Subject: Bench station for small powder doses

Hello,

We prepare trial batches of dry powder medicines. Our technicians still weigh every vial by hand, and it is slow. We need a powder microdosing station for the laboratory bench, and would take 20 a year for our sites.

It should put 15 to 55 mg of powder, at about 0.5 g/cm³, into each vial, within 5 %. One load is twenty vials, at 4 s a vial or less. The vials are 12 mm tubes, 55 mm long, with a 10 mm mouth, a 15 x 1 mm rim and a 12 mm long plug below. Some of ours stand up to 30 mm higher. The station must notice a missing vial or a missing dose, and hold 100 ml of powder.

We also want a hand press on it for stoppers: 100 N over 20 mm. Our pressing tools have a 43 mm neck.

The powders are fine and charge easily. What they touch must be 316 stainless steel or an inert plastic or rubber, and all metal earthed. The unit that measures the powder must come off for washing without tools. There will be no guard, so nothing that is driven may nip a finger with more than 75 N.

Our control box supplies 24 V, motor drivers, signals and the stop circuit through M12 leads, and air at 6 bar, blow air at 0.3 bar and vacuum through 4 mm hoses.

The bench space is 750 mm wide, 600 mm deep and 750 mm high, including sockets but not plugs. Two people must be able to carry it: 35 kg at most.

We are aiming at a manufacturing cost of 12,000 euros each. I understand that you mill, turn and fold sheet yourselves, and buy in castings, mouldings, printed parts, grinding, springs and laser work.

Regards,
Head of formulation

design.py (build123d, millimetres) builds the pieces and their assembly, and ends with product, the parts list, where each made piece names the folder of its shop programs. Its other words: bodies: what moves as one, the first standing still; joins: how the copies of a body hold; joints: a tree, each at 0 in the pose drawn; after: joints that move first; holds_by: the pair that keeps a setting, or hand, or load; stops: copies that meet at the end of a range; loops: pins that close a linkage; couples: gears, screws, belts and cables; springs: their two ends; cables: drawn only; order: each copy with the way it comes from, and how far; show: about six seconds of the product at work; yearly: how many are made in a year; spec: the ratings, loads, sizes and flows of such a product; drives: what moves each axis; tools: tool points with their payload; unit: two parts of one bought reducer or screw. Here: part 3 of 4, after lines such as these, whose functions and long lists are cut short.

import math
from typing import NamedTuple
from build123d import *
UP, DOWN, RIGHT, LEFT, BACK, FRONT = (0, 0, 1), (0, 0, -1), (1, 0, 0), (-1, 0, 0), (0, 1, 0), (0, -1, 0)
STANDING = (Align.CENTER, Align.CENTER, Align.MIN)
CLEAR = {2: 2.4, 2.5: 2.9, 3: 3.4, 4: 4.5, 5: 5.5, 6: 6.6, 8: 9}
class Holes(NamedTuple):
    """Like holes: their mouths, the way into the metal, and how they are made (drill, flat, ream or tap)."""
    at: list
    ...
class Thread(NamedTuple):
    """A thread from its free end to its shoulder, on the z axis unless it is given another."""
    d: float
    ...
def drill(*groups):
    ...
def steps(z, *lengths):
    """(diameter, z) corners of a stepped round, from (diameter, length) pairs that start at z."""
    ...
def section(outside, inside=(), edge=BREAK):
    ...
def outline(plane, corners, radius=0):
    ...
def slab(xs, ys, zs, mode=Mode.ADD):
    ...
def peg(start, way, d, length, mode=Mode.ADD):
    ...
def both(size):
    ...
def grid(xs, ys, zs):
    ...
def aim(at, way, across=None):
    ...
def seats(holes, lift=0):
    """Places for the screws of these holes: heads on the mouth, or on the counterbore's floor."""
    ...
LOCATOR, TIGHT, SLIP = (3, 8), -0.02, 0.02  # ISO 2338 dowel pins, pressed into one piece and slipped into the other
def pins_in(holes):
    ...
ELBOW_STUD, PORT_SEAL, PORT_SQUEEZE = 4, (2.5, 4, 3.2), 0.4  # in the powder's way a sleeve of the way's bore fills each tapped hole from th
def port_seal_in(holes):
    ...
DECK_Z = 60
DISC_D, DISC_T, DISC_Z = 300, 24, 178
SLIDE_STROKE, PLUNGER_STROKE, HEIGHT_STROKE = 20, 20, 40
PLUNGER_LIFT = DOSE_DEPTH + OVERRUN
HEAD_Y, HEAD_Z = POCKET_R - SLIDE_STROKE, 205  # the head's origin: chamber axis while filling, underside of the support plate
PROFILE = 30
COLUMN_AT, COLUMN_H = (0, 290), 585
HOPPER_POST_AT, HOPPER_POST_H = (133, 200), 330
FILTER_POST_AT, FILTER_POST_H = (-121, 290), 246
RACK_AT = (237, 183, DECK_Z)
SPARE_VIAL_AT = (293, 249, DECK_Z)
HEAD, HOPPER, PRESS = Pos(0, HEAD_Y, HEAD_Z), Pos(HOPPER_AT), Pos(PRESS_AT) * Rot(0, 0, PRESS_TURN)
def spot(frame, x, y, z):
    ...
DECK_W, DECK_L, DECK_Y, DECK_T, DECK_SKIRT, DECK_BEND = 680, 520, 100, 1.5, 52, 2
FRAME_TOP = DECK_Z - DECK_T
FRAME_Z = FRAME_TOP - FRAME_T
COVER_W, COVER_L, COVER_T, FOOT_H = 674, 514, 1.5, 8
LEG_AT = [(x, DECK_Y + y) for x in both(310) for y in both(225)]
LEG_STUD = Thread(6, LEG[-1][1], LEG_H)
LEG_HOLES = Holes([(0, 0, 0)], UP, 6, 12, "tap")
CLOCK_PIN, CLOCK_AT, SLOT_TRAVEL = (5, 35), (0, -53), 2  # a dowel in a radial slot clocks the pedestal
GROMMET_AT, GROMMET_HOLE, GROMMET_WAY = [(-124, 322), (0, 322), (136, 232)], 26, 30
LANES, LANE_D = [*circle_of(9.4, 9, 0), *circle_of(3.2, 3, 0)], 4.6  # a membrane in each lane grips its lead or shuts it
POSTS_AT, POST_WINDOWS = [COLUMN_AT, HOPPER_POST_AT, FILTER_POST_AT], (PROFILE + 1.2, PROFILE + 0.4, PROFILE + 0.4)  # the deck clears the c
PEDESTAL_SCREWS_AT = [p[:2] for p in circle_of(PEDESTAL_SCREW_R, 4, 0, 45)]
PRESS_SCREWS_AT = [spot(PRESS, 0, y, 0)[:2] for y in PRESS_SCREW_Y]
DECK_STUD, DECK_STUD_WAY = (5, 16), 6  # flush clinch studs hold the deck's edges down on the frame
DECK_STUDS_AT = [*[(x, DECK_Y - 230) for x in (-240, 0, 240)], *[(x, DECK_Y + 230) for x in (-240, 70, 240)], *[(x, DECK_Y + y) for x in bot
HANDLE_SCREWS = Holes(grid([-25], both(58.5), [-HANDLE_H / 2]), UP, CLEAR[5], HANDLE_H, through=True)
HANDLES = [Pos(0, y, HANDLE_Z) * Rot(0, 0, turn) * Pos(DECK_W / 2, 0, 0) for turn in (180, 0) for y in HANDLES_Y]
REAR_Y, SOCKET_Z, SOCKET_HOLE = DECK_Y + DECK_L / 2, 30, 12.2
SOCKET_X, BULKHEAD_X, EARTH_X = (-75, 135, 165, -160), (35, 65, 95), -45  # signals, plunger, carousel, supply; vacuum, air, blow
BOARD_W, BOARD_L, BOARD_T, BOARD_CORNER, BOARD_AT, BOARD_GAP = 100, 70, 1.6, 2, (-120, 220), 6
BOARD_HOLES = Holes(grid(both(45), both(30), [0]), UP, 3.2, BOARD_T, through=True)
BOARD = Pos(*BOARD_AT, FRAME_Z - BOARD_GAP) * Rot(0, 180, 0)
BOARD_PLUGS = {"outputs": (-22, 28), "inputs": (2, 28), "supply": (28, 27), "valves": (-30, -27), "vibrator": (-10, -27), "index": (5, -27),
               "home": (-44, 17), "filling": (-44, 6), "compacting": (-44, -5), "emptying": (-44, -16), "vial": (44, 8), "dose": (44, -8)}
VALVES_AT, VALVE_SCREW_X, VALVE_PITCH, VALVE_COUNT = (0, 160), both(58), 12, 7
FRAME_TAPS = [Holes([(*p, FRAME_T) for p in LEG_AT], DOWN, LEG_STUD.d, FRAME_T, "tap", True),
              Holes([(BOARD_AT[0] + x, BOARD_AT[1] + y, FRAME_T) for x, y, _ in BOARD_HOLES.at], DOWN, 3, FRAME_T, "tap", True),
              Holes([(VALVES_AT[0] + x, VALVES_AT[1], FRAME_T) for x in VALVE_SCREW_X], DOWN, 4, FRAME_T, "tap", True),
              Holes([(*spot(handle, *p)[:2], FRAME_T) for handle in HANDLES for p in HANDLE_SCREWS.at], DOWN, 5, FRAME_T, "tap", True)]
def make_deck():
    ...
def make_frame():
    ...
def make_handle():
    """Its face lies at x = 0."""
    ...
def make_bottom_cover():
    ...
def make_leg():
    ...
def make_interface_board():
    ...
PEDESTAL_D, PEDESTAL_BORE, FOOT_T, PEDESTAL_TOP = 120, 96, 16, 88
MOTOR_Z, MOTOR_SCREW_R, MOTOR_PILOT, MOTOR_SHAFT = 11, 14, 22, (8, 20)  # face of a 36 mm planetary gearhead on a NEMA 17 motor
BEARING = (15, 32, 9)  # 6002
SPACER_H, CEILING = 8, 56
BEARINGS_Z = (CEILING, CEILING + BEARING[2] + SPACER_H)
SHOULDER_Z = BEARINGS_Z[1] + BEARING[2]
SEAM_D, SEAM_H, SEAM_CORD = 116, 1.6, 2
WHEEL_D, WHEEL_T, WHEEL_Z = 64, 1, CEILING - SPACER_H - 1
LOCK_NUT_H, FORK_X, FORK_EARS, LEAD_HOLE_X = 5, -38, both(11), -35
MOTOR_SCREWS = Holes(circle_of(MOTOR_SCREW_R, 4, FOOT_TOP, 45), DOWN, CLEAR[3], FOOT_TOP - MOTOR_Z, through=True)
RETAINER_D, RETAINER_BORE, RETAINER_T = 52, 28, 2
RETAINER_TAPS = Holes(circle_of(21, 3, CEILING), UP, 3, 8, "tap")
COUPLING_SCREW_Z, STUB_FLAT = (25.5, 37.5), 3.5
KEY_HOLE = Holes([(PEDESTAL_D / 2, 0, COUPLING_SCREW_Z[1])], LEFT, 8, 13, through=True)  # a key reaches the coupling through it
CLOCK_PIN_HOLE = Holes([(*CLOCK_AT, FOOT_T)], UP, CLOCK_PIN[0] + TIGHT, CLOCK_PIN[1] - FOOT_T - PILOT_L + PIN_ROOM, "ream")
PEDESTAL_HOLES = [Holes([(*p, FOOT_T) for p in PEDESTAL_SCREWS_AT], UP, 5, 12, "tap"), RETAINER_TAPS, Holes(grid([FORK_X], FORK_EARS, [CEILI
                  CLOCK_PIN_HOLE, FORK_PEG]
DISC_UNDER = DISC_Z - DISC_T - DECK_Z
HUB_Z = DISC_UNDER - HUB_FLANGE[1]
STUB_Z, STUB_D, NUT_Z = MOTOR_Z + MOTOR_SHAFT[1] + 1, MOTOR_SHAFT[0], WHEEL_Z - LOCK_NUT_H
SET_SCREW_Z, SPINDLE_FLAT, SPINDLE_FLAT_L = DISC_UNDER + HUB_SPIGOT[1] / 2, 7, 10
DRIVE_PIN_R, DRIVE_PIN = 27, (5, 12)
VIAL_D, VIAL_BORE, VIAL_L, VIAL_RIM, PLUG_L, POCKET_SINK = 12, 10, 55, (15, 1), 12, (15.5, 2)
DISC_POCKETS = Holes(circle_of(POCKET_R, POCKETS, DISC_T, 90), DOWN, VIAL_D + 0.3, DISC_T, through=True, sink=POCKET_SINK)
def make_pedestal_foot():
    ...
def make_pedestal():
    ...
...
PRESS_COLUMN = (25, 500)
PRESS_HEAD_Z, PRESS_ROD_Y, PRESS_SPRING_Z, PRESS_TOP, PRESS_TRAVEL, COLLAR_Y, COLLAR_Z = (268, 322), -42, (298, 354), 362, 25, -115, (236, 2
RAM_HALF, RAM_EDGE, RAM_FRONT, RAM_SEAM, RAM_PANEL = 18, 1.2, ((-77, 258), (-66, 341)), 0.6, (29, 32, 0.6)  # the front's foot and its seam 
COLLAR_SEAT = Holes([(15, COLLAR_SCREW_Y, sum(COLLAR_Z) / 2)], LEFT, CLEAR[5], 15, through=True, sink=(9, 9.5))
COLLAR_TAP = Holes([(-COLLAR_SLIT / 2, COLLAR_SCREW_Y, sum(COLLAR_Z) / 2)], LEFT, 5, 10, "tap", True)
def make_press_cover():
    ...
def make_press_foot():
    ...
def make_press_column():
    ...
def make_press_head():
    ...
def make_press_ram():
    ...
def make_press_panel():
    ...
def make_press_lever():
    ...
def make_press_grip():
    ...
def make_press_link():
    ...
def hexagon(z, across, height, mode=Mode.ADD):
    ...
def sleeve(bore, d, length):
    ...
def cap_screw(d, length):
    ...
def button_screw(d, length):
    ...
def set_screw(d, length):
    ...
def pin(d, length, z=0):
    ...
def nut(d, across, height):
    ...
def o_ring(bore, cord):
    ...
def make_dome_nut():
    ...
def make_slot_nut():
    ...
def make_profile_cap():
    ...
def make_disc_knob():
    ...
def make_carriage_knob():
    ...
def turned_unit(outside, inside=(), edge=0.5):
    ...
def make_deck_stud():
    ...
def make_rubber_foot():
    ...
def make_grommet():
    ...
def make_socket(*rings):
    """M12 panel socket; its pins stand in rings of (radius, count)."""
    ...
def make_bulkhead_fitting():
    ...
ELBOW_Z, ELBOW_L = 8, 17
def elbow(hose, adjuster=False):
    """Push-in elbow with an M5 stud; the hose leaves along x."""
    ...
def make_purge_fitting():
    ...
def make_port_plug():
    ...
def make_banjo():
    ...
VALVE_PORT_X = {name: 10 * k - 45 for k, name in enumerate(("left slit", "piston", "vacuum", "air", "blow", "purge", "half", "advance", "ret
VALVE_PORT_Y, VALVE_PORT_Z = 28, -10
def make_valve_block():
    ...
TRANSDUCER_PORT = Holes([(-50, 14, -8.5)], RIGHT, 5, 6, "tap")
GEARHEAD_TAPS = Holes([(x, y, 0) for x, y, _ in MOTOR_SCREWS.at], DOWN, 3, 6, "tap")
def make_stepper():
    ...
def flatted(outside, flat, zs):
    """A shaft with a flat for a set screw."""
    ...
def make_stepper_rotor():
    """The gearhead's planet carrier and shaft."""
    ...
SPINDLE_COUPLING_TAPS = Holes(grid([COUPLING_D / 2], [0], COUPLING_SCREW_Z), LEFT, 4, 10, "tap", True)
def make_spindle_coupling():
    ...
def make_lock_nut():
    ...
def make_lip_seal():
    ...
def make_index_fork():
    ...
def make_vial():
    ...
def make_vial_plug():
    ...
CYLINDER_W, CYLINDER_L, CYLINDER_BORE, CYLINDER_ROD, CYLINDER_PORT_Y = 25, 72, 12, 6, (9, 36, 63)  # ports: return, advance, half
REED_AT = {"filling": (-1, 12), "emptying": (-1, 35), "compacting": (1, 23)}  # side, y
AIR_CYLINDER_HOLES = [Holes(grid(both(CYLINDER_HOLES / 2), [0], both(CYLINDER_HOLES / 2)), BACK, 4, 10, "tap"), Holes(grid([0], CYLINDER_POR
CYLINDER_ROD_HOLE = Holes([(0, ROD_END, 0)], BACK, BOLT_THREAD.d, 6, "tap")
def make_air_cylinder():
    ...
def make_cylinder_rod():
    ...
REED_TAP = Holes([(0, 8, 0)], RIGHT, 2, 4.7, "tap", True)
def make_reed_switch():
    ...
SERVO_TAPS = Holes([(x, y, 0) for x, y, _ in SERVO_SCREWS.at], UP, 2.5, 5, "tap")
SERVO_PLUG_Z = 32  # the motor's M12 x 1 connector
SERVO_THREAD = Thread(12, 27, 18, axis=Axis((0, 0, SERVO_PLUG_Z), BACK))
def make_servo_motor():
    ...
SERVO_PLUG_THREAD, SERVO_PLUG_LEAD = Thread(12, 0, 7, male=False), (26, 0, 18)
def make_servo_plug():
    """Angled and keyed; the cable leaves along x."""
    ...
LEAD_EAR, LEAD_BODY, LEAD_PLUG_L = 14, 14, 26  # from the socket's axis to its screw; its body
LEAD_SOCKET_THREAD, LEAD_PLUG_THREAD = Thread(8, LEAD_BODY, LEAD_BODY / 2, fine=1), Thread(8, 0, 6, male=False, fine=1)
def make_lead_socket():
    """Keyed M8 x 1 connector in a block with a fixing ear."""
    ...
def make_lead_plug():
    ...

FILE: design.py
def make_servo_rotor():
    return flatted(steps(-SERVO_SHAFT_L, (4, SERVO_SHAFT_L + 8.05), (14, 19.9), (4, 6)), SMALL_FLAT, (-SERVO_SHAFT_L, -12))


SCREW_COUPLING_TAPS = Holes(grid([6], [0], (5, 17)), LEFT, 3, 5, "tap", True)


def make_screw_coupling():
    with BuildPart() as coupling:
        revolve(section(steps(0, (5.4, 2), (12, 6), (10, 6), (12, 6)), steps(0, (SMALL_BEARING[0], 20))), Axis.Z)
        drill(SCREW_COUPLING_TAPS)
    return coupling.part


def make_lead_screw():
    return flatted(steps(SCREW_Z, (SCREW_D, THRUST_Z - SCREW_Z - 1.5), (5.4, 1.5), (SMALL_BEARING[0], 19)), SMALL_FLAT, (HOUSING_TOP + 2.5, HOUSING_TOP + 12))


def make_lead_nut():
    return turned_unit(steps(-6, (10, 6), (RAM_D - 0.5, NUT_FLANGE)), steps(-6, (SCREW_D + 0.05, 6 + NUT_FLANGE)), 0.3)


HOME_THREAD = Thread(5, (RAM_D - HOUSING_W) / 2 + 0.5, 0, fine=HOME_PITCH)  # set by its nut to 0.5 from the ram


def make_home_sensor():
    with BuildPart() as sensor:
        revolve(section(steps(HOME_THREAD.start, (5, 10 - HOME_THREAD.start), (4.4, 6))), Axis.Z)
        hexagon(0, 7, 2.5)
    return sensor.part


FIBRE_D, FIBRE_PORTS, FIBRE_Y, DOSE_FORK_W = 2.2, grid(both(3), [-9], [-7]), (12, 6), DOSE_FORK_GAP + 2 * DOSE_FORK_ARM


def make_dose_sensor():
    """The amplifier of the fork's two fibres."""
    with BuildPart() as sensor:
        slab(both(9), both(7), (-25, 0))
        fillet(sensor.edges().filter_by(Axis.Z), 2)
        for port in FIBRE_PORTS:
            peg(port, BACK, 4, 2)
        drill(UNIT_TAP)
    return sensor.part


def make_dose_fork():
    back, throat, tips = DOSE_FORK_Y
    with BuildPart() as fork:
        slab(both(DOSE_FORK_W / 2), (back, tips), (-DOSE_FORK_H, 0))
        slab(both(DOSE_FORK_GAP / 2), (throat, tips), (-DOSE_FORK_H, 0), Mode.SUBTRACT)
        chamfer(fork.edges().filter_by(Axis.Z).group_by(Axis.Y)[-1], 0.5)
        peg((-DOSE_FORK_GAP / 2 - 0.3, SLIDE_STROKE, BEAM_Z), RIGHT, BEAM_D, DOSE_FORK_GAP + 0.6, Mode.SUBTRACT)  # the two lenses
        drill(DOSE_FORK_SCREWS)
    return fork.part


UNIT_TAP = Holes([(0, 0, 0)], DOWN, 4, 6.5, "tap")


def make_needle_valve():
    with BuildPart() as valve:
        revolve(section(steps(-33, (13, 7), (5, 7), (9, 3))), Axis.Z)
        slab(both(7), both(7), (-16, 0))
        drill(UNIT_TAP)
    return valve.part


def make_vial_sensor():
    with BuildPart() as sensor:
        slab(both(7), (-30, 7), (0, CLAMP_BAR_T))
        slab(both(7), (-30, -8), (0, 24))
        peg((0, -15, 24), UP, 8, 1)
        peg((0, 0, 0), UP, CLEAR[6], CLAMP_BAR_T, Mode.SUBTRACT)
    return sensor.part


def make_guard_filter():
    with BuildPart() as capsule:
        peg((14, 0, 14), UP, 24, 26)
        fillet(capsule.edges().filter_by(GeomType.CIRCLE), 3)
        slab((0, CLAMP_BAR_T), both(7), (-7, 22))
        peg((14, 0, 22), BACK, 8, 18)
        peg((14, 0, 30), (1, -1, 0), 8, 18)
        peg((0, 0, 0), RIGHT, CLEAR[6], CLAMP_BAR_T, Mode.SUBTRACT)
    return capsule.part


CLAMP_REACH, CLAMP_LUG_TURN = 41, 60
CLAMP_TAP = Holes([(0, CLAMP_REACH, 0)], FRONT, 6, 7.5, "tap", True)


def make_pipe_clamp():
    with BuildPart() as band:
        Cylinder(34, 12)
        Torus(33.8, 1.5)
        peg((0, 32, 0), BACK, 11, CLAMP_REACH - 32)
        with Locations(Rot(0, 0, CLAMP_LUG_TURN)):
            for y in both(3):
                slab((-46, -31), (y - 1, y + 1), both(6))
            peg((-41, -7, 0), BACK, 5, 16)
            peg((-41, -7, 0), BACK, 9, 3)
            slab((-46, -36), (-7, -6), both(0.6), Mode.SUBTRACT)
        Cylinder(32.5, 12, mode=Mode.SUBTRACT)
        drill(CLAMP_TAP)
    return band.part


def make_clamp_liner():
    return turned_unit(steps(-10, (70, 4), (65, 12), (70, 4)), steps(-10, (58, 20)), 1)


TERMINAL_T = 0.8


def make_ring_terminal(d):
    with BuildPart() as terminal:
        Cylinder(d, TERMINAL_T, align=STANDING)
        slab(both(d / 2 - 0.1), (-2.5 * d, 0), (0, TERMINAL_T))
        peg((0, -1.5 * d, d / 2), FRONT, d - 0.3, 1.5 * d)
        Cylinder(d / 2 + 0.1, TERMINAL_T, align=STANDING, mode=Mode.SUBTRACT)
    return terminal.part


TAB_W, TAB_Y, TAB_LIFT, SLEEVE_END = 4.8, (-12, -5.5), 1.2, -17  # flat connector 4.8 x 0.8
SLEEVE_TURN = 65  # the slide's tab points down to the right
SLEEVE_WAY = (math.sin(math.radians(SLEEVE_TURN)), 0, -math.cos(math.radians(SLEEVE_TURN)))


def make_tab_terminal():
    with BuildPart() as terminal:
        Cylinder(3, TERMINAL_T, align=STANDING)
        crank = [(0, 0), (-3.3, 0), (-3.3 - TAB_LIFT, TAB_LIFT), (TAB_Y[0], TAB_LIFT)]
        extrude(outline(Plane.YZ, [*crank, *[(y, z + TERMINAL_T) for y, z in reversed(crank)]]), TAB_W / 2, both=True)
        Cylinder(1.6, TERMINAL_T, align=STANDING, mode=Mode.SUBTRACT)
    return terminal.part


def make_earth_sleeve():
    with BuildPart() as receptacle:
        slab(both(TAB_W / 2 + 0.8), (SLEEVE_END, TAB_Y[1]), (0.2, 2 * TAB_LIFT + TERMINAL_T - 0.2))
        slab(both(TAB_W / 2), TAB_Y, (TAB_LIFT + 0.01, TAB_LIFT + TERMINAL_T - 0.01), Mode.SUBTRACT)
    return receptacle.part


# ---------------------------------------------------------------- the station
DECK = Pos(0, 0, DECK_Z)
PLUNGER = HEAD * Pos(0, 0, PLUNGER_LIFT)
CYLINDER = HEAD * Pos(0, BRACKET_Y[1], CYLINDER_Z)
VALVES = Pos(*VALVES_AT, FRAME_Z)
SIDES = (Rot(0, 0, 180), Rot(0, 0, 0))  # left, right
COLUMN_FACE = COLUMN_AT[1] - PROFILE / 2
SLOT_SEATS = [*[aim((0, COLUMN_FACE, z), FRONT, RIGHT) for z in (VIAL_SENSOR_Z, HEAD_Z - SILL_H - STOP_D / 2)], aim((FILTER_POST_AT[0], COLUMN_FACE, CLAMP_Z), FRONT, RIGHT),
              aim((FILTER_POST_AT[0] + PROFILE / 2, FILTER_POST_AT[1], FILTER_Z), RIGHT, BACK),  # vial sensor, lower stop, clamp bar, the piston's filter
              aim((FILTER_POST_AT[0], COLUMN_FACE, LEFT_FILTER_Z), FRONT, RIGHT), aim((0, COLUMN_FACE + PROFILE, RIGHT_FILTER_Z), BACK, RIGHT),  # the slits' filters
              *[aim((x, y + PROFILE / 2, z), BACK, LEFT) for (x, y), z in ((FILTER_POST_AT, HOME_SOCKET_Z), (HOPPER_POST_AT, HOPPER_SOCKET_Z))]]  # the leads' sockets
TOP_STOP = aim((0, COLUMN_FACE, HEAD_Z + CARRIAGE_KEYS[-1][1] + HEIGHT_STROKE + SLOT_NUT_L / 2), FRONT, RIGHT)  # a slot nut, locked in the slot
FILTERS = [seat * Rot(-90, 0, -90) for seat in SLOT_SEATS[3:6]]  # piston, left slit, right slit
LEAD_SOCKETS = [seat * Pos(-LEAD_EAR, 0, LEAD_BODY / 2) * Rot(-90, 0, 0) for seat in SLOT_SEATS[6:]]  # home sensor, vibrator
LEAD_PLUGS = [socket * Pos(0, 0, LEAD_BODY - LEAD_PLUG_THREAD.end) for socket in LEAD_SOCKETS]
SERVO_PLUG = HEAD * aim((0, SERVO_THREAD.start - SERVO_PLUG_THREAD.end, SERVO_Z + SERVO_PLUG_Z), BACK, DOWN)
GIB = HEAD * aim((0, GIB_Y, GIB_Z), FRONT)
HOPPER_SEAT = HOPPER * aim((BASE_FLAT, 0, HOPPER_PORT_Z), RIGHT, UP)
CLAMP = Pos(FILTER_POST_AT[0] + CLAMP_OFFSET, COLUMN_FACE - CLAMP_BAR_T - CLAMP_REACH, CLAMP_Z)
LUGS = [HEAD * Pos(0, LUG_Y, 0) * side * Pos(HALF_W, 0, 0) for side in SIDES]
RUNNERS = [HEAD * Pos(0, RUNNER_MID, 0) * side for side in SIDES]
SUCTION_PORTS = [HEAD * aim((side * (CHAMBER_T + SEALING_RING[2]), side * SUCTION_Y, SUCTION_Z), (side, 0, 0), UP) for side in (-1, 1)]
SUCTION_ELBOWS = [port * Pos(0, 0, FITTING_L) for port in SUCTION_PORTS]
PORT = HEAD * aim((0, SHOE_Y[0], PORT_Z), FRONT, RIGHT)
POWDER_ELBOW = PORT * Pos(0, 0, PORT_L) * Rot(0, 0, 35)  # it swivels: turned down, it lets the block pass
HOPPER_ELBOW = HOPPER * aim((0, -PORT_FLAT, HOPPER_PORT_Z), FRONT, DOWN)
HOPPER_BOLT = HOPPER * aim((HOPPER_REACH + PROFILE, 0, HOPPER_PORT_Z), RIGHT)
RESTRICTORS = [CYLINDER * Pos(0, y, CYLINDER_W / 2) for y in CYLINDER_PORT_Y]
REEDS = {name: CYLINDER * Pos(side * CYLINDER_W / 2, y, 0) * Rot(0, 90 + 90 * side, 0) for name, (side, y) in REED_AT.items()}
PURGE_PORTS = [[HEAD * aim((side * HALF_W, y, PLATE_T + RAIL_HOLE_Z), (side, 0, 0)) for y in RAIL_PORT_Y] for side in (-1, 1)]
DOSE_SENSOR, NEEDLE_VALVE = (HEAD * Pos(x, OUTRIGGER_Y, -OUTRIGGER_T) for x in (DOSE_SENSOR_X, NEEDLE_VALVE_X))
SLIDE_EARTH, HOPPER_EARTH = HEAD * aim(EARTH_TAP.at[0], FRONT, RIGHT) * Rot(0, 0, SLEEVE_TURN), HOPPER * aim(HOPPER_EARTH_TAP.at[0], BACK, DOWN)
EARTH_STUD, LOCK_WASHER = aim((EARTH_X, REAR_Y - DECK_T, SOCKET_Z), FRONT, RIGHT), (4.3, 8, 0.5)
MAIN_EARTHS = [EARTH_STUD * Pos(0, 0, k * TERMINAL_T) * Rot(0, 0, 70 * k - 50) for k in range(3)]  # one for each lead: supply socket, head, hopper
HEAD_EARTHS = [HEAD * Pos(x, OUTRIGGER_Y, 0) * Rot(0, 0, turn) for x, turn in ((DOSE_SENSOR_X, 180), (NEEDLE_VALVE_X, 0))]  # to the stud, to the slide
VIALS = [*[Pos(x, y, DISC_Z - POCKET_SINK[1]) for x, y, _ in DISC_POCKETS.at], Pos(SPARE_VIAL_AT) * Rot(180, 0, 0) * Pos(0, 0, -VIAL_RIM[1])]
DOWELS = [(HEAD, RAIL_PINS, "Support plate-1"), (HEAD, BLOCK_PINS, "Stepped block-1"), (HOPPER, HOPPER_PIN, "Hopper base-1"), (Pos(*COLUMN_AT, FRAME_TOP), COLUMN_PINS, "Column-1")]
REAR_PORTS = [aim((x, REAR_Y, SOCKET_Z), BACK, UP) for x in (*SOCKET_X, *BULKHEAD_X)]


def each(part, places, frame=Location()):
    return [frame * place * part for place in places]


def under_frame(places):
    return [aim((*p, FRAME_Z), DOWN) for p in places]


if __name__ == "__main__":
    assembly = Compound(children=[
        Pos(0, 0, FRAME_Z) * make_frame(),  # Frame-1

        DECK * make_deck(),  # Deck-1
        *each(make_deck_stud(), [aim((*p, DECK_Z), DOWN) for p in DECK_STUDS_AT]),  # Deck stud
        *each(nut(DECK_STUD[0], 8, 4.7), under_frame(DECK_STUDS_AT)),  # Deck nut
        *each(make_handle(), HANDLES),  # Handle
        *each(cap_screw(5, 40), [handle * seat for handle in HANDLES for seat in seats(HANDLE_SCREWS)]),  # Handle screw
        *each(make_leg(), [Pos(*p, FOOT_H + COVER_T) for p in LEG_AT]),  # Leg
        Pos(0, 0, FOOT_H) * make_bottom_cover(),  # Bottom cover-1
        *each(make_rubber_foot(), [Pos(*p, FOOT_H) for p in LEG_AT]),  # Rubber foot
        *each(make_grommet(), [Pos(*p, DECK_Z) for p in GROMMET_AT]),  # Grommet
        REAR_PORTS[0] * make_socket((3.4, 12), (1.5, 5)),  # Signal socket-1
        REAR_PORTS[1] * make_socket((3.2, 4), (1.4, 4)),  # Servo socket-1
        REAR_PORTS[2] * make_socket((2.5, 4)),  # Stepper socket-1
        REAR_PORTS[3] * make_socket((2.8, 4), (0, 1)),  # Supply socket-1
        *each(make_bulkhead_fitting(), REAR_PORTS[len(SOCKET_X):]),  # Bulkhead fitting
        *each(nut(12, 18, 6), [port * Pos(0, 0, -DECK_T - 6) for port in REAR_PORTS]),  # Panel nut
        aim((EARTH_X, REAR_Y, SOCKET_Z), BACK) * cap_screw(4, 10),  # Earth stud-1
        *each(make_ring_terminal(4), (*MAIN_EARTHS, *HEAD_EARTHS)),  # Earth terminal
        EARTH_STUD * Pos(0, 0, 3 * TERMINAL_T) * sleeve(*LOCK_WASHER),  # Earth washer-1
        EARTH_STUD * Pos(0, 0, 3 * TERMINAL_T + LOCK_WASHER[2]) * nut(4, 7, 3.2),  # Earth nut-1
        BOARD * make_interface_board(),  # Interface board-1
        *each(sleeve(3.2, 6, BOARD_GAP), [Pos(x, y, -BOARD_GAP) for x, y, _ in BOARD_HOLES.at], BOARD),  # Board spacer
        *each(cap_screw(3, 12), [Pos(x, y, BOARD_T) for x, y, _ in BOARD_HOLES.at], BOARD),  # Board screw
        VALVES * make_valve_block(),  # Valve block-1
        *each(cap_screw(4, 10), [aim((x, 0, -4), DOWN) for x in VALVE_SCREW_X], VALVES),  # Valve screw
        VALVES * seats(TRANSDUCER_PORT)[0] * turned_unit(steps(-4, (5, 4), (12, 28), (6, 4))),  # Vacuum transducer-1

        DECK * make_pedestal_foot(),  # Pedestal foot-1
        DECK * make_pedestal(),  # Pedestal-1
        DECK * pins_in(CLOCK_PIN_HOLE)[0] * pin(*CLOCK_PIN),  # Pedestal pin-1
        DECK * Pos(0, 0, FOOT_T + SEAM_H / 2) * o_ring(SEAM_D, SEAM_CORD),  # Pedestal seal-1
        *each(cap_screw(5, 35), under_frame(PEDESTAL_SCREWS_AT)),  # Pedestal screw
        DECK * seats(KEY_HOLE)[0] * turned_unit(steps(-8, (KEY_HOLE.d + 0.4, 8), (10, 1)), edge=0.3),  # Key plug-1
        DECK * Pos(0, 0, MOTOR_Z) * make_stepper(),  # Stepper-1
        DECK * Pos(0, 0, MOTOR_Z) * make_stepper_rotor(),  # Stepper rotor-1
        *each(button_screw(3, 12), seats(MOTOR_SCREWS), DECK),  # Stepper screw
        DECK * make_spindle_coupling(),  # Spindle coupling-1
        *each(set_screw(4, 8), [aim((STUB_FLAT + 8, 0, z), RIGHT) for z in COUPLING_SCREW_Z], DECK),  # Coupling screw
        DECK * make_spindle(),  # Spindle-1
        *each(sleeve(BEARING[0], 20.4, BEARING[2]), [Pos(0, 0, z) for z in BEARINGS_Z], DECK),  # Spindle bearing inner
        *each(sleeve(20.5, BEARING[1], BEARING[2]), [Pos(0, 0, z) for z in BEARINGS_Z], DECK),  # Spindle bearing outer
        *each(make_inner_spacer(), [Pos(0, 0, z - SPACER_H) for z in BEARINGS_Z], DECK),  # Inner spacer
        DECK * Pos(0, 0, BEARINGS_Z[1] - SPACER_H) * make_outer_spacer(),  # Outer spacer-1
        DECK * Pos(0, 0, CEILING - RETAINER_T) * make_bearing_retainer(),  # Bearing retainer-1
        *each(button_screw(3, 8), seats(RETAINER_TAPS, RETAINER_T), DECK),  # Retainer screw
        DECK * Pos(0, 0, SHOULDER_Z + 0.5) * make_lip_seal(),  # Lip seal-1
        DECK * Pos(0, 0, WHEEL_Z) * make_index_wheel(),  # Index wheel-1
        DECK * Pos(0, 0, NUT_Z) * make_lock_nut(),  # Lock nut-1
        DECK * Pos(FORK_X, 0, CEILING) * make_index_fork(),  # Index fork-1
        *each(button_screw(3, 8), seats(PEDESTAL_HOLES[2], 2.5), DECK),  # Fork screw
        DECK * make_hub(),  # Hub-1
        DECK * aim((SPINDLE_FLAT + 6, 0, SET_SCREW_Z), RIGHT) * set_screw(5, 6),  # Hub screw-1
        DECK * Pos(0, -DRIVE_PIN_R, HUB_Z) * pin(*DRIVE_PIN),  # Drive pin-1
        DECK * Pos(0, 0, DISC_UNDER) * make_disc(),  # Disc-1
        Pos(0, 0, DISC_Z) * Rot(0, 0, -8) * make_disc_knob(),  # Disc knob-1
        *each(make_vial(), VIALS),  # Vial
        *each(make_vial_plug(), VIALS),  # Vial plug
        Pos(RACK_AT) * make_rack(),  # Rack-1

        Pos(*COLUMN_AT, FRAME_TOP) * make_column(),  # Column-1
        Pos(*HOPPER_POST_AT, FRAME_TOP) * make_hopper_post(),  # Hopper post-1
        Pos(*FILTER_POST_AT, FRAME_TOP) * make_filter_post(),  # Filter post-1
        *each(cap_screw(8, 30), under_frame(POSTS_AT)),  # Foot screw
        *each(make_profile_cap(), [Pos(*p, FRAME_TOP + h) for p, h in zip(POSTS_AT, (COLUMN_H, HOPPER_POST_H, FILTER_POST_H))]),  # Profile cap
        *each(make_slot_nut(), [*SLOT_SEATS, TOP_STOP, *[aim((0, COLUMN_FACE, HEAD_Z + z), FRONT, RIGHT) for z in (KNOB_Z, GIB_Z)]]),  # Slot nut
        *each(cap_screw(6, 12), [seat * Pos(0, 0, CLAMP_BAR_T) for seat in SLOT_SEATS]),  # Slot screw
        SLOT_SEATS[0] * make_vial_sensor(),  # Vial sensor-1
        SLOT_SEATS[1] * make_stop_collar(),  # Stop collar-1
        TOP_STOP * Pos(0, 0, 8 + SLOT_FLOOR - PROFILE / 2) * set_screw(6, 8),  # Top stop screw-1
        SLOT_SEATS[2] * make_clamp_bar(),  # Clamp bar-1
        CLAMP * make_pipe_clamp(),  # Pipe clamp-1
        CLAMP * make_clamp_liner(),  # Clamp liner-1
        CLAMP * seats(CLAMP_TAP, CLAMP_BAR_T)[0] * cap_screw(6, 10),  # Clamp screw-1
        *each(make_guard_filter(), FILTERS),  # Guard filter
        *each(make_lead_socket(), LEAD_SOCKETS),  # Lead socket
        *each(make_lead_plug(), LEAD_PLUGS),  # Lead plug

        HEAD * make_carriage(),  # Carriage-1
        HEAD * aim((0, CARRIAGE_Y, KNOB_Z), FRONT, DOWN) * make_carriage_knob(),  # Carriage knob-1
        HEAD * seats(SPARE_TAP)[0] * set_screw(4, 6),  # Carriage screw-1
        GIB * Pos(0, 0, -GIB_SLEEVE[2]) * sleeve(*GIB_SLEEVE),  # Friction sleeve-1
        GIB * Pos(0, 0, -GIB_SPRING["fitted_length"]) * make_friction_spring(),  # Friction spring-1
        GIB * sleeve(*GIB_WASHER),  # Friction washer-1
        GIB * Pos(0, 0, GIB_WASHER[2]) * cap_screw(6, 35),  # Friction screw-1
        HEAD * make_support_plate(),  # Support plate-1
        *each(pin(*LOCATOR), [frame * seat for frame, holes, _ in DOWELS for seat in pins_in(holes)]),  # Dowel pin
        *each(cap_screw(4, 25), seats(PLATE_SCREWS), HEAD),  # Plate screw
        *each(make_cheek(), [Plane.YZ.offset(x).location for x in (-HALF_W - CHEEK_T, HALF_W)], HEAD),  # Cheek
        *each(button_screw(4, 10), [aim((side * (HALF_W + CHEEK_T), y, z), (side, 0, 0)) for side in (-1, 1) for y, z in CHEEK_LOW + CHEEK_HIGH], HEAD),  # Cheek screw
        HEAD * Pos(0, 0, PLATE_T) * make_left_rail(),  # Left rail-1
        HEAD * Pos(0, 0, PLATE_T) * make_right_rail(),  # Right rail-1
        *each(cap_screw(2.5, 16), seats(RAIL_SCREWS), HEAD),  # Rail screw
        *each(make_port_plug(), PURGE_PORTS[0]),  # Port plug
        *each(make_purge_fitting(), PURGE_PORTS[1]),  # Purge fitting
        *each(make_lug(), LUGS),  # Lug
        *each(button_screw(3, 10), [lug * seats(holes)[0] for lug in LUGS for holes in LUG_SCREWS]),  # Lug screw
        HEAD * Pos(0, PLATE_Y[0] - BAR_T, 0) * make_end_bar(),  # End bar-1
        *each(pin(*BAR_PIN), [seats(holes, -BAR_PIN_SINK - BAR_PIN[1])[0] for holes in BAR_PINS], HEAD * Pos(0, PLATE_Y[0] - BAR_T, 0)),  # Bar pin
        *each(make_thumb_screw(), [aim((x, PLATE_Y[0] - BAR_T, PLATE_T / 2), FRONT, (1, 0, x / 40)) for x in both(THUMB_X)], HEAD),  # Thumb screw
        HEAD * Pos(0, SLIDE_STROKE, DISCHARGE_Z) * make_discharge_tube(),  # Discharge tube-1
        HEAD * make_sliding_plate(),  # Sliding plate-1
        HEAD * Pos(0, SHOE_STUD_Y, SHOE_Z[0] + SHOE_STUD[1]) * pin(4, SHOE_STUD[0], -SHOE_STUD[0]),  # Plate stud-1
        PORT * make_powder_port(),  # Powder port-1
        POWDER_ELBOW * elbow(3),  # Powder elbow-1
        *each(sleeve(*PORT_SEAL), [frame * port_seal_in(holes) for frame, holes in ((HEAD, SLIDING_PLATE_HOLES[0]), (PORT, POWDER_PORT_HOLES[0]), (HOPPER, HOPPER_TAP))]),  # Port seal
        *each(make_contact_spring(), [Pos(PORT_CONTACT), Pos(CHAMBER_CONTACT)], HEAD),  # Contact spring
        HEAD * make_cylinder_bracket(),  # Cylinder bracket-1
        *each(cap_screw(4, 12), seats(BRACKET_SCREWS), HEAD),  # Bracket screw
        CYLINDER * make_air_cylinder(),  # Air cylinder-1
        CYLINDER * make_cylinder_rod(),  # Cylinder rod-1
        *each(cap_screw(4, 12), seats(CYLINDER_SCREWS), HEAD),  # Cylinder screw
        *each(elbow(4, True), RESTRICTORS),  # Restrictor
        *each(make_reed_switch(), REEDS.values()),  # Reed switch
        *each(set_screw(2, 4), [reed * aim((1, REED_TAP.at[0][1], 0), LEFT) for reed in REEDS.values()]),  # Switch screw
        HEAD * aim((STOP_AT[0], YOKE_Y[1] + SLIDE_STROKE + 16, STOP_AT[1]), BACK) * set_screw(4, 16),  # Stop screw-1
        HEAD * aim((STOP_AT[0], BRACKET_Y[1], STOP_AT[1]), BACK, UP) * nut(4, 7, 3.2),  # Stop nut-1
        HEAD * Pos(0, OUTRIGGER_Y, -OUTRIGGER_T) * make_outrigger(),  # Outrigger-1
        *each(button_screw(4, 8), [*[aim((x, OUTRIGGER_Y, -OUTRIGGER_T), DOWN) for x in OUTRIGGER_SCREW_X], *[Pos(x, OUTRIGGER_Y, TERMINAL_T) for x in (DOSE_SENSOR_X, NEEDLE_VALVE_X)]], HEAD),  # Outrigger screw
        DOSE_SENSOR * make_dose_sensor(),  # Dose sensor-1
        HEAD * make_dose_fork(),  # Dose fork-1
        *each(button_screw(3, 12), seats(DOSE_FORK_SCREWS), HEAD),  # Dose fork screw
        NEEDLE_VALVE * make_needle_valve(),  # Needle valve-1

        HEAD * make_stepped_block(),  # Stepped block-1
        HEAD * make_yoke(),  # Yoke-1
        HEAD * make_yoke_shoe(),  # Yoke shoe-1
        HEAD * aim((0, YOKE_Y[1] + BOLT_PLAY, CYLINDER_Z), FRONT, RIGHT) * make_push_bolt(),  # Push bolt-1
        HEAD * aim((0, YOKE_Y[1] + BOLT_PLAY, CYLINDER_Z), BACK) * sleeve(*ROD_SPACER),  # Rod spacer-1
        *each(make_tie_rod(), [aim((x, STEP_Y - ROD_ENDS[0], ROD_Z), BACK) for x in both(ROD_X)], HEAD),  # Tie rod
        *each(make_thumb_nut(), [*[aim((x, STEP_Y, ROD_Z), FRONT, (1, 0, x / 20)) for x in both(ROD_X)], aim((0, SHOE_STUD_Y, 0), DOWN, BACK)], HEAD),  # Thumb nut
        *each(make_runner(), RUNNERS),  # Runner
        *each(cap_screw(2.5, 12), [*[runner * seat for runner in RUNNERS for seat in seats(RUNNER_SCREWS)], *[HEAD * seat for seat in seats(REST_SCREWS)]]),  # Runner screw
        HEAD * make_left_chamber_half(),  # Left chamber half-1
        HEAD * make_right_chamber_half(),  # Right chamber half-1
        *each(cap_screw(2, 10), seats(CHAMBER_SCREWS), HEAD),  # Chamber screw
        *each(pin(*DOWEL), [aim(p, RIGHT) * Pos(0, 0, -DOWEL[1] / 2) for p in DOWEL_AT], HEAD),  # Chamber pin
        HEAD * Pos(0, 0, (SEAL_Z + GUIDE_Z) / 2) * o_ring(*PISTON_SEAL),  # Piston seal-1
        HEAD * make_piston_guide(),  # Piston guide-1
        HEAD * Pos(0, 0, HEX_TOP) * make_plate_spring(),  # Plate spring-1
        HEAD * Pos(0, 0, BLOCK_Z[1] - RING_SINK) * make_white_ring(),  # White ring-1
        *each(sleeve(*SEALING_RING), [port * Pos(0, 0, -SEALING_RING[2]) for port in SUCTION_PORTS]),  # Sealing ring
        *each(make_suction_fitting(), SUCTION_PORTS),  # Suction fitting
        *each(elbow(4), SUCTION_ELBOWS),  # Suction elbow
        *each(make_tab_terminal(), (SLIDE_EARTH, HOPPER_EARTH)),  # Ring terminal
        *each(make_earth_sleeve(), (SLIDE_EARTH, HOPPER_EARTH)),  # Earth sleeve
        *each(button_screw(3, 5), [place * Pos(0, 0, TERMINAL_T) for place in (SLIDE_EARTH, HOPPER_EARTH)]),  # Terminal screw
        *each(make_drive_post(), [Pos(x, y, BLOCK_Z[1]) for x, y, _ in POST_SCREWS.at], HEAD),  # Drive post
        *each(cap_screw(3, 35), seats(POST_SCREWS), HEAD),  # Post screw
        HEAD * make_drive_housing(),  # Drive housing-1
        HEAD * aim((-HOUSING_W / 2, 0, HOME_Z), LEFT) * make_home_sensor(),  # Home sensor-1
        *each(sleeve(SMALL_BEARING[0], 5.6, SMALL_BEARING[2]), [Pos(0, 0, THRUST_Z + z) for z in (0, SMALL_BEARING[2])], HEAD),  # Screw bearing inner
        *each(sleeve(5.7, SMALL_BEARING[1], SMALL_BEARING[2]), [Pos(0, 0, THRUST_Z + z) for z in (0, SMALL_BEARING[2])], HEAD),  # Screw bearing outer
        HEAD * make_bearing_bush(),  # Bearing bush-1
        HEAD * Pos(0, 0, HOUSING_TOP) * make_bearing_lid(),  # Bearing lid-1
        *each(make_flange_spacer(), [Pos(x, y, HOUSING_TOP + LID_T) for x, y, _ in TIE_AT], HEAD),  # Flange spacer
        HEAD * Pos(0, 0, FLANGE_Z) * make_motor_flange(),  # Motor flange-1
        *each(cap_screw(3, 35), seats(FLANGE_SCREWS), HEAD * Pos(0, 0, FLANGE_Z)),  # Flange screw
        HEAD * Pos(0, 0, SERVO_Z) * make_servo_motor(),  # Servo motor-1
        SERVO_PLUG * make_servo_plug(),  # Servo plug-1
        *each(cap_screw(2.5, 10), seats(SERVO_SCREWS), HEAD * Pos(0, 0, FLANGE_Z)),  # Servo screw
        HEAD * Pos(0, 0, SERVO_Z) * make_servo_rotor(),  # Servo rotor-1
        HEAD * Pos(0, 0, HOUSING_TOP) * make_screw_coupling(),  # Screw coupling-1
        *each(set_screw(3, 4), [aim((SMALL_FLAT + 4, 0, HOUSING_TOP + z), RIGHT) for _, _, z in SCREW_COUPLING_TAPS.at], HEAD),  # Grub screw
        HEAD * make_lead_screw(),  # Lead screw-1
        PLUNGER * Pos(0, 0, RAM_Z + RAM_L) * make_lead_nut(),  # Lead nut-1
        PLUNGER * make_ram(),  # Ram-1
        PLUNGER * aim((0, -RAM_D / 2, PIN_Z), FRONT, UP) * make_guide_pin(),  # Guide pin-1
        PLUNGER * make_piston_head(),  # Piston head-1
        PLUNGER * Pos(0, 0, BANJO_Z) * make_banjo(),  # Banjo-1
        *each(sleeve(*BANJO_SEAL), [Pos(0, 0, BANJO_Z + z - BANJO_SEAL[2] / 2) for z in both((BANJO_L + BANJO_SEAT[1]) / 4)], PLUNGER),  # Banjo seal
        PLUNGER * Pos(0, 0, PISTON_HEAD_Z + HEAD_SEAL_SEAT[1] - HEAD_SEAL[1] / 2) * o_ring(*HEAD_SEAL),  # Head seal-1
        PLUNGER * Pos(0, 0, STAPLE_Z) * make_staple(),  # Staple-1
        PLUNGER * Pos(0, 0, PISTON_Z) * make_piston_tube(),  # Piston tube-1
        PLUNGER * Pos(0, 0, TIP_Z) * make_scraper(),  # Scraper-1
        PLUNGER * Pos(0, 0, TIP_Z) * turned_unit(steps(0, FILTER_DISC), edge=FILTER_EDGE),  # Filter disc-1

        HOPPER * make_hopper_base(),  # Hopper base-1
        HOPPER * Pos(0, 0, (SPIGOT_TOP + THROAT_Z - GASKET[2]) / 2) * sleeve(*GASKET),  # Hopper gasket-1
        HOPPER * turned_unit(steps(-CUP_DEPTH - PAD_T * SQUEEZE / 2, (VIBRATOR[0] + 1, PAD_T)), edge=0),  # Vibrator pad-1
        HOPPER * make_hopper_cone(),  # Hopper cone-1
        HOPPER * make_vibrator_cup(),  # Vibrator cup-1
        HOPPER * turned_unit(steps(-VIBRATOR[1], VIBRATOR)),  # Vibrator-1
        *each(cap_screw(3, 20), seats(CUP_SCREWS), HOPPER),  # Cup screw
        HOPPER * seats(CUP_LEAD_HOLE)[0] * turned_unit(steps(-10, (CUP_LEAD_HOLE.d + 0.3, 10), (7, 2)), steps(-10, (2.6, 12)), 0.3),  # Lead grommet-1
        HOPPER_ELBOW * elbow(3),  # Hopper elbow-1
        HOPPER_SEAT * make_hopper_spacer(),  # Hopper spacer-1
        HOPPER_BOLT * Pos(0, 0, 8) * pin(6, 64, -64),  # Hopper stud-1
        HOPPER_BOLT * sleeve(6.4, 18, 1.6),  # Hopper washer-1
        HOPPER_BOLT * Pos(0, 0, 1.6) * make_dome_nut(),  # Dome nut-1

        PRESS * make_press_foot(),  # Press foot-1
        *each(cap_screw(6, 20), under_frame(PRESS_SCREWS_AT)),  # Press screw

        PRESS * Pos(0, 0, SHROUD_H) * make_press_cover(),  # Press cover-1
        *each(button_screw(4, 8), seats(SHROUD_SCREWS), PRESS * Pos(0, 0, SHROUD_H)),  # Cover screw
        PRESS * Pos(0, 0, 5) * make_press_column(),  # Press column-1
        PRESS * Pos(0, 0, PRESS_COLUMN[1]) * turned_unit(steps(-8, (PRESS_COLUMN[0] - 5, 8), (PRESS_COLUMN[0], 2))),  # Press cap-1
        PRESS * make_press_head(),  # Press head-1
        PRESS * make_press_ram(),  # Press ram-1
        *each(make_press_panel(), [Pos(x, 0, 0) for x in (-RAM_HALF - 1.5, RAM_HALF)], PRESS),  # Press panel
        *each(cap_screw(5, 16), seats(COLLAR_SEAT), PRESS),  # Collar screw
        PRESS * Pos(0, PRESS_ROD_Y, PRESS_SPRING_Z[0]) * sleeve(12.8, 16, PRESS_SPRING_Z[1] - PRESS_SPRING_Z[0]),  # Press spring-1
        PRESS * make_press_lever(),  # Press lever-1
        PRESS * make_press_grip(),  # Press grip-1
        PRESS * make_press_link(),  # Press link-1
    ])


def copies(name, first, last=None):
    return [f"{name}-{k}" for k in (range(first, last + 1) if last else range(1, first + 1))]


def ones(*names):
    return [f"{name}-1" for name in names]


def threads(*features):
    """The threads among a piece's holes and thread features, as the product lists them."""
    listed = []
    for f in features:
        if isinstance(f, Thread):
            listed.append({"male": f.male, "d": f.d, "pitch": f.pitch, **{end: list(f.axis.position + f.axis.direction * v) for end, v in (("from", f.start), ("to", f.end))}})
        elif f.kind == "tap":
            listed += [{"male": False, "d": f.d, "pitch": f.pitch, "from": list(p), "to": list(Vector(p) + Vector(f.way) * f.depth)} for p in f.at]
    return {"threads": listed} if listed else {}


def made(name, material, finish, *features, **words):
    return {name: {"folder": name.lower().replace(" ", "_"), "material": material, "finish": finish, **threads(*features), **words}}


def unit(name, sold_as, finish, grams, *features, **words):
    return {name: {"bought": sold_as, "finish": finish, "grams": grams, **threads(*features), **words}}


def stock(sold_as, *names, finish="stainless steel"):
    return {name: {"bought": sold_as, "finish": finish} for name in names}


def put(names, way=None, travel=30):
    return {"put": names if isinstance(names, list) else [names], **({"from": list(way), "travel": travel} if way else {})}


def group(name, *steps_):
    return {"group": name, "steps": list(steps_)}


def line(d, finish, *points):
    return {"d": d, "finish": finish, "through": [[body, [round(v, 1) for v in at], [round(v, 2) for v in Vector(way).normalized()]] for body, at, way in points]}


def mouth(body, place, leaving=True):
    """Where a hose leaves or enters an elbow."""
    end = place * Pos(ELBOW_L, 0, ELBOW_Z)
    return body, tuple(end.position), tuple(end.x_axis.direction * (1 if leaving else -1))


def lane(grommet, k, upright=110):
    """One of the lanes of a grommet, passed downward."""
    x, y, _ = Vector(*GROMMET_AT[grommet]) + Vector(LANES[k])
    return [("frame", (x, y, z), DOWN) for z in (DECK_Z + upright, DECK_Z, FRAME_Z - 6)]


LOOP_RISE = HEIGHT_STROKE + 8


def arch(x, z, top, fall, k):
    """Slack for the head's height: a line passes the carriage at x and z, rises behind the column to a top (x, y) that the raised head doesn't reach, and falls at (x, y) to its lane."""
    inward = -math.copysign(0.2, x)
    return [("head", (x, top[1] - 46, z), (inward, 1, 0.1)), ("frame", (*top, z + LOOP_RISE), (2 * inward, 1, 0)), ("frame", (*fall, z + LOOP_RISE - fall[1] + top[1]), DOWN), *lane(1, k)]


def bight(x, z, crest, k):
    """The same for a line from under the head: it hangs down to z behind the disc, and climbs over a crest into its lane."""
    return [("head", (x, 238, z), (-0.2, 1, 0)), ("frame", crest, (-0.6, 1, 0)), *lane(1, k, 22)]


def valve_port(name):
    x = VALVE_PORT_X[name]
    return [("frame", spot(VALVES, x, VALVE_PORT_Y + 80, -24), FRONT), ("frame", spot(VALVES, x, VALVE_PORT_Y, VALVE_PORT_Z), FRONT)]


def plug(name):
    return [("frame", spot(BOARD, *BOARD_PLUGS[name], z), UP) for z in (BOARD_T + 13, BOARD_T)]


def low(x, y, way, z=18):
    return "frame", (x, y, z), way


def rear(x):
    return "frame", (x, REAR_Y - 14, SOCKET_Z), FRONT


def end_of(body, place, at, way, leaving=True):
    """Where a lead leaves or enters a piece, from the place and the way out in the piece's own frame."""
    return body, spot(place, *at), tuple(((place * Pos(way)).position - place.position) * (1 if leaving else -1))


def slant_port(k, leaving):
    return end_of("frame", FILTERS[k], (26.8, -12.8, 30), (1, -1, 0), leaving)


def side_port(k, leaving):
    return end_of("frame", FILTERS[k], (14, 18, 22), BACK, leaving)


def barrel(body, terminal, leaving=False):
    return end_of(body, terminal, (0, -12, 2), FRONT, leaving)


def sleeve_end(body, terminal):
    return end_of(body, terminal, (0, SLEEVE_END, TAB_LIFT + TERMINAL_T / 2), FRONT)


def lead_plug(k):
    return end_of("frame", LEAD_PLUGS[k], (0, 0, LEAD_PLUG_L), UP, False)


def lead_socket(k):
    return end_of("frame", LEAD_SOCKETS[k], (0, 0, -LEAD_BODY / 2), DOWN)


def reed(name):
    return end_of("head", REEDS[name], (0, -8, 0), LEFT)


PIN_SEATS = [seat for _, holes, seat in DOWELS for _ in holes.at]
STEEL, V2A, ALU, ALU_SHEET, PROFILE_ALU, POM = "stainless steel 316", "stainless steel 304", "aluminium 6061-T6", "aluminium 5052-H32", "aluminium 6063-T6", "acetal (POM)"
BRIGHT, ANODISED, WHITE, BLACK, HOSE = "stainless steel", "aluminium", "#f1efe6 plastic", "black plastic", "black rubber"
STEPPER, SERVO = "stepper motor NEMA 17, 1.8 deg, 0.13 N m, 24 V 1 A, with planetary gearbox 25:1, 20 arcmin", "brushless servo motor 30 mm, 24 V 30 W, 37 mN m, with encoder"
AIR_CYLINDER, LEAD_SCREW = "three-position compact air cylinder, bore 12, strokes 10 and 20, 6 bar", "lead screw 6 x 2 with screw-in nut of conductive plastic"
DRILL_STAND, PIPE_CLAMP = "lever drill stand with 43 mm collar", "pipe clamp 58 mm with rubber liner"
M5_STUD, SOCKET_THREAD = Thread(5, -4, 0), Thread(12, -12, 0)
PRESS_AXIS, PRESS_FRONT = (tuple((PRESS * Pos(way)).position - PRESS.position) for way in (RIGHT, FRONT))
PRESS_SWING = 17.7
PRESS_PARTS = [*ones("Press foot", "Press column", "Press cap", "Press head", "Press ram", "Press spring", "Press lever", "Press grip", "Press link"), *copies("Press panel", 2)]

product = {
    "name": "Powder microdosing station",
    "yearly": 20,
    "pieces": {
        **made("Frame", ALU, ANODISED, *FRAME_TAPS), **made("Deck", V2A, BRIGHT), **made("Bottom cover", ALU_SHEET, ANODISED), **made("Handle", POM, BLACK),
        **made("Leg", ALU, ANODISED, LEG_STUD, LEG_HOLES), **made("Interface board", "FR4", "green plastic"),
        **made("Pedestal foot", ALU, ANODISED), **made("Pedestal", ALU, "#a8905c anodised aluminium"),
        **made("Spindle", V2A, BRIGHT), **made("Inner spacer", V2A, BRIGHT), **made("Outer spacer", V2A, BRIGHT),
        **made("Bearing retainer", V2A, BRIGHT), **made("Index wheel", V2A, BRIGHT), **made("Hub", ALU, ANODISED),
        **made("Disc", POM, WHITE), **made("Rack", POM, "#e6dfc3 plastic"),
        **made("Column", PROFILE_ALU, ANODISED), **made("Hopper post", PROFILE_ALU, ANODISED), **made("Filter post", PROFILE_ALU, ANODISED),
        **made("Stop collar", V2A, BRIGHT), **made("Clamp bar", V2A, BRIGHT),
        **made("Carriage", ALU, "#6b6652 anodised aluminium"), **made("Friction spring", V2A, BRIGHT), **made("Cheek", V2A, BRIGHT), **made("Outrigger", V2A, BRIGHT),
        **made("Support plate", STEEL, BRIGHT, *SUPPORT_PLATE_HOLES), **made("Left rail", STEEL, BRIGHT), **made("Right rail", STEEL, BRIGHT), **made("Lug", STEEL, BRIGHT),
        **made("End bar", STEEL, BRIGHT), **made("Thumb screw", STEEL, BRIGHT, THUMB_THREAD), **made("Discharge tube", STEEL, BRIGHT),
        **made("Sliding plate", POM, WHITE, *SLIDING_PLATE_HOLES), **made("Piston guide", POM, WHITE), **made("Scraper", POM, WHITE),
        **made("Contact spring", V2A, BRIGHT), **made("Staple", V2A, BRIGHT, flexible=True),
        **made("Plate spring", V2A, BRIGHT), **made("Powder port", STEEL, BRIGHT, PORT_THREAD, *POWDER_PORT_HOLES), **made("Cylinder bracket", ALU, ANODISED, *CYLINDER_BRACKET_HOLES),
        **made("Stepped block", STEEL, BRIGHT), **made("Yoke", STEEL, BRIGHT, *YOKE_HOLES), **made("Push bolt", STEEL, BRIGHT, BOLT_THREAD),
        **made("Tie rod", STEEL, BRIGHT, *TIE_ROD_THREADS), **made("Thumb nut", STEEL, BRIGHT, THUMB_NUT_HOLE), **made("Runner", POM, WHITE), **made("Yoke shoe", POM, WHITE),
        **made("Left chamber half", STEEL, BRIGHT, *chamber_holes(-1)), **made("Right chamber half", STEEL, BRIGHT, *chamber_holes(1)),
        **made("White ring", "PTFE", WHITE), **made("Suction fitting", STEEL, BRIGHT, SUCTION_THREAD, *SUCTION_FITTING_HOLES),
        **made("Drive post", V2A, BRIGHT, POST_STUD, DRIVE_POST_HOLE), **made("Drive housing", ALU, ANODISED, *DRIVE_HOUSING_HOLES),
        **made("Bearing bush", V2A, BRIGHT), **made("Bearing lid", V2A, BRIGHT), **made("Flange spacer", V2A, BRIGHT), **made("Motor flange", ALU, ANODISED),
        **made("Ram", STEEL, BRIGHT, *RAM_HOLES), **made("Guide pin", STEEL, BRIGHT, PIN_THREAD),
        **made("Piston head", STEEL, BRIGHT, PISTON_STUD), **made("Piston tube", STEEL, BRIGHT),
        **made("Hopper base", STEEL, BRIGHT, BASE_THREAD, *HOPPER_BASE_HOLES, HOPPER_EARTH_TAP), **made("Hopper cone", STEEL, BRIGHT, CONE_THREAD),
        **made("Vibrator cup", STEEL, BRIGHT), **made("Hopper spacer", V2A, BRIGHT), **made("Press cover", V2A, BRIGHT),

        **unit("Stepper", STEPPER, "black paint", 360, GEARHEAD_TAPS), **unit("Stepper rotor", STEPPER, "steel", 65),
        **unit("Spindle coupling", "short bellows coupling 8 / 8, 3 N m", ANODISED, 22, SPINDLE_COUPLING_TAPS),
        **unit("Lock nut", "bearing lock nut M15 x 1", "steel", 11, Thread(BEARING[0], 0, LOCK_NUT_H, male=False)),
        **unit("Lip seal", "radial shaft seal 20 x 28 x 4", HOSE, 2, material="rubber FKM"),
        **unit("Index fork", "two-channel slotted optical sensor 24 V with locating peg", BLACK, 5),
        **unit("Key plug", "rubber blanking plug 8", HOSE, 1, material="rubber EPDM"), **unit("Lead grommet", "sleeve grommet 4 / 2.5", HOSE, 0.3, material="rubber EPDM"),
        **unit("Disc knob", "stainless star knob 48, M8", BRIGHT, 140, Thread(8, 0, 17, male=False)),
        **unit("Vial", "sample tube 12 x 55 with rim", "clear", 2, material="PP", prop=True), **unit("Vial plug", "tube plug 12", WHITE, 1, material="HDPE", prop=True),
        **unit("Rubber foot", "rubber foot 30 x 8 with M6 stud", HOSE, 10, Thread(6, 10, 0)),
        **unit("Grommet", "split cable entry 26 with strain relief for twelve leads", HOSE, 4, material="rubber EPDM"),
        **unit("Signal socket", "panel socket M12 x 1, A-coded, 17-pole, 30 V 1.5 A", "nickel", 18, SOCKET_THREAD),
        **unit("Servo socket", "panel socket M12 x 1, Y-coded, 4 poles of 6 A and 4 for data, 30 V", "nickel", 18, SOCKET_THREAD),
        **unit("Stepper socket", "panel socket M12 x 1, T-coded, 4-pole, 63 V 12 A", "nickel", 18, SOCKET_THREAD),
        **unit("Supply socket", "panel socket M12 x 1, L-coded, 4 poles and an earth contact, 63 V 16 A", "nickel", 18, SOCKET_THREAD),
        **unit("Servo plug", "angled cable plug M12 x 1, Y-coded, 4 poles of 6 A and 4 for data, 30 V", BLACK, 16, SERVO_PLUG_THREAD),
        **unit("Lead socket", "connector M8 x 1, 3-pole, 60 V 3 A, with fixing ear", BLACK, 8, LEAD_SOCKET_THREAD), **unit("Lead plug", "cable plug M8 x 1, 3-pole, 60 V 3 A", BLACK, 5, LEAD_PLUG_THREAD),
        **unit("Bulkhead fitting", "push-in bulkhead fitting M12 x 1 for 4 mm hose", "nickel", 15, Thread(12, -14, 0)),
        **unit("Board spacer", "nylon spacer 3.2 x 6 x 6", WHITE, 0.2, material="PA6"),
        **unit("Valve block", "valve terminal, seven 3/2 valves, seven coils 24 V 1 W", ANODISED, 350, TRANSDUCER_PORT),
        **unit("Vacuum transducer", "vacuum transducer 24 V, M5", BRIGHT, 20, M5_STUD),
        **unit("Profile cap", "end cap for 30 x 30 profile", "#b9b7ae plastic", 3, material="PA6"),
        **unit("Slot nut", "slot nut 8, M6", "zinc steel", 9, Thread(6, -SLOT_NUT_SINK, -8.3, male=False)),
        **unit("Vial sensor", "photoelectric sensor 24 V with background suppression", BLACK, 15), **unit("Guard filter", "vacuum guard filter 1 um with bracket", WHITE, 18),
        **unit("Pipe clamp", PIPE_CLAMP, "zinc steel", 45, CLAMP_TAP), **unit("Clamp liner", PIPE_CLAMP, HOSE, 20, material="rubber EPDM"),
        **unit("Carriage knob", "star knob 32 with M6 x 20 stud", BLACK, 16, Thread(6, -20, 0)),
        **unit("Purge fitting", "straight push-in fitting M5 for 4 mm hose", "nickel", 3, M5_STUD), **unit("Port plug", "blanking plug M5 with sealing collar", "nickel", 2, M5_STUD),
        **unit("Powder elbow", "316 stainless push-in swivel elbow M5 for 3 mm tube", BRIGHT, 6, M5_STUD), **unit("Hopper elbow", "316 stainless push-in elbow M5 for 3 mm tube", BRIGHT, 6, M5_STUD),
        **unit("Suction elbow", "push-in elbow M5 for 4 mm hose", BLACK, 3, M5_STUD), **unit("Restrictor", "one-way flow restrictor M5 for 4 mm hose", "nickel", 7, M5_STUD),
        **unit("Air cylinder", AIR_CYLINDER, ANODISED, 95, *AIR_CYLINDER_HOLES), **unit("Cylinder rod", AIR_CYLINDER, BRIGHT, 12, CYLINDER_ROD_HOLE),
        **unit("Reed switch", "cylinder reed switch 24 V for a T-slot", BLACK, 2, REED_TAP),
        **unit("Dose fork", "through-beam fibre fork, gap 8.5, with two 2.2 mm plastic fibres", BLACK, 4),
        **unit("Port seal", "silicone sleeve 2.5 x 4 x 3.2, food grade", WHITE, 0.03, material="silicone"),
        **unit("Dose sensor", "fibre amplifier 24 V, 0.25 ms, with pulse stretching", "#3d5a40 plastic", 12, UNIT_TAP), **unit("Needle valve", "needle valve with two outlets for 4 mm hose", "blackened steel", 25, UNIT_TAP),
        **unit("Ring terminal", "ring terminal M3 with flat tab 4.8", "tin", 0.4), **unit("Earth sleeve", "insulated push-on receptacle, spring clip for a flat tab 4.8", BLACK, 0.5),
        **unit("Earth terminal", "ring terminal M4", "tin", 0.8), **unit("Earth washer", "serrated lock washer DIN 6798 A 4.3", BRIGHT, 0.2),
        **unit("Home sensor", "inductive sensor M5 x 0.5, 24 V", BRIGHT, 4, HOME_THREAD),
        **unit("Servo motor", SERVO, BLACK, 120, SERVO_TAPS, SERVO_THREAD), **unit("Servo rotor", SERVO, "steel", 30),
        **unit("Screw coupling", "beam coupling 4 / 4", BRIGHT, 9, SCREW_COUPLING_TAPS),
        **unit("Lead screw", LEAD_SCREW, BRIGHT, 9), **unit("Lead nut", LEAD_SCREW, BLACK, 1, Thread(10, -6, 0)),
        **unit("Banjo", "push-in banjo ring 7 for 4 mm hose", "nickel", 8), **unit("Banjo seal", "flat sealing ring 7 x 10 x 1.2", HOSE, 0.1, material="rubber FKM"),
        **unit("Filter disc", "sintered 316L filter disc 3 x 2 with chamfers, 2 um", BRIGHT, 0.1, material=STEEL), **unit("Friction sleeve", "steel spacer 6.4 x 8 x 26", BRIGHT, 4),
        **unit("Vibrator", "vibration motor 24 V 2 W", "steel", 25), **unit("Vibrator pad", "rubber pad 29 x 2", HOSE, 1, material="rubber EPDM"),
        **unit("Hopper gasket", "flat gasket 28.4 x 34 x 1.5, food grade", WHITE, 0.5, material="silicone"), **unit("Hopper washer", "large washer 6.4 x 18 x 1.6", BRIGHT, 3),
        **unit("Sealing ring", "captive sealing ring for M5, 4.9 x 7.8 x 1", WHITE, 0.1, material="PA6"), **unit("Rod spacer", "steel spacer 3.2 x 8 x 6", BRIGHT, 2),
        **unit("Press foot", DRILL_STAND, "#7d7f76 paint", 800, *PRESS_FOOT_HOLES), **unit("Press column", DRILL_STAND, "chrome", 690), **unit("Press cap", DRILL_STAND, BLACK, 4),
        **unit("Press head", DRILL_STAND, "#33342f paint", 230), **unit("Press ram", DRILL_STAND, "#858b86 paint", 420, COLLAR_TAP), **unit("Press panel", DRILL_STAND, BLACK, 5),
        **unit("Press spring", DRILL_STAND, "steel", 8), **unit("Press lever", DRILL_STAND, "zinc steel", 180), **unit("Press grip", DRILL_STAND, BLACK, 40), **unit("Press link", DRILL_STAND, "zinc steel", 45),

        **stock("BEARING 6002", "Spindle bearing inner", "Spindle bearing outer", finish="steel"), **stock("BEARING 684", "Screw bearing inner", "Screw bearing outer", finish="steel"),
        **stock("ORING 116x2", "Pedestal seal", finish=HOSE), **stock("ORING 3.3x1", "Piston seal", finish=HOSE), **stock("ORING 3.3x1.5", "Head seal", finish=HOSE),
        **stock("ISO4762 M2x10", "Chamber screw"), **stock("ISO4762 M2.5x10", "Servo screw"), **stock("ISO4762 M2.5x12", "Runner screw"), **stock("ISO4762 M2.5x16", "Rail screw"),
        **stock("ISO4762 M3x12", "Board screw"), **stock("ISO4762 M3x20", "Cup screw"), **stock("ISO4762 M3x35", "Flange screw", "Post screw"),
        **stock("ISO4762 M4x10", "Valve screw", "Earth stud"), **stock("ISO4762 M4x12", "Bracket screw", "Cylinder screw"), **stock("ISO4762 M5x35", "Pedestal screw"),
        **stock("ISO4762 M6x10", "Clamp screw"), **stock("ISO4762 M6x12", "Slot screw"), **stock("ISO4762 M6x20", "Press screw"), **stock("ISO4762 M6x35", "Friction screw"),
        **stock("ISO4762 M8x30", "Foot screw"), **stock("ISO4762 M4x25", "Plate screw"), **stock("ISO4762 M5x40", "Handle screw"), **stock("STUD M5x16", "Deck stud"), **stock("ISO4032 M5", "Deck nut"),
        **stock("ISO7380 M3x5", "Terminal screw"), **stock("ISO7380 M3x8", "Retainer screw", "Fork screw"), **stock("ISO7380 M3x10", "Lug screw"), **stock("ISO7380 M3x12", "Stepper screw", "Dose fork screw"),
        **stock("ISO7380 M4x8", "Outrigger screw", "Cover screw"), **stock("ISO7380 M4x10", "Cheek screw"), **stock("ISO4762 M5x16", "Collar screw", finish="blackened steel"),
        **stock("ISO4026 M2x4", "Switch screw"), **stock("ISO4026 M3x4", "Grub screw"), **stock("ISO4026 M4x6", "Carriage screw"), **stock("ISO4026 M4x8", "Coupling screw"),
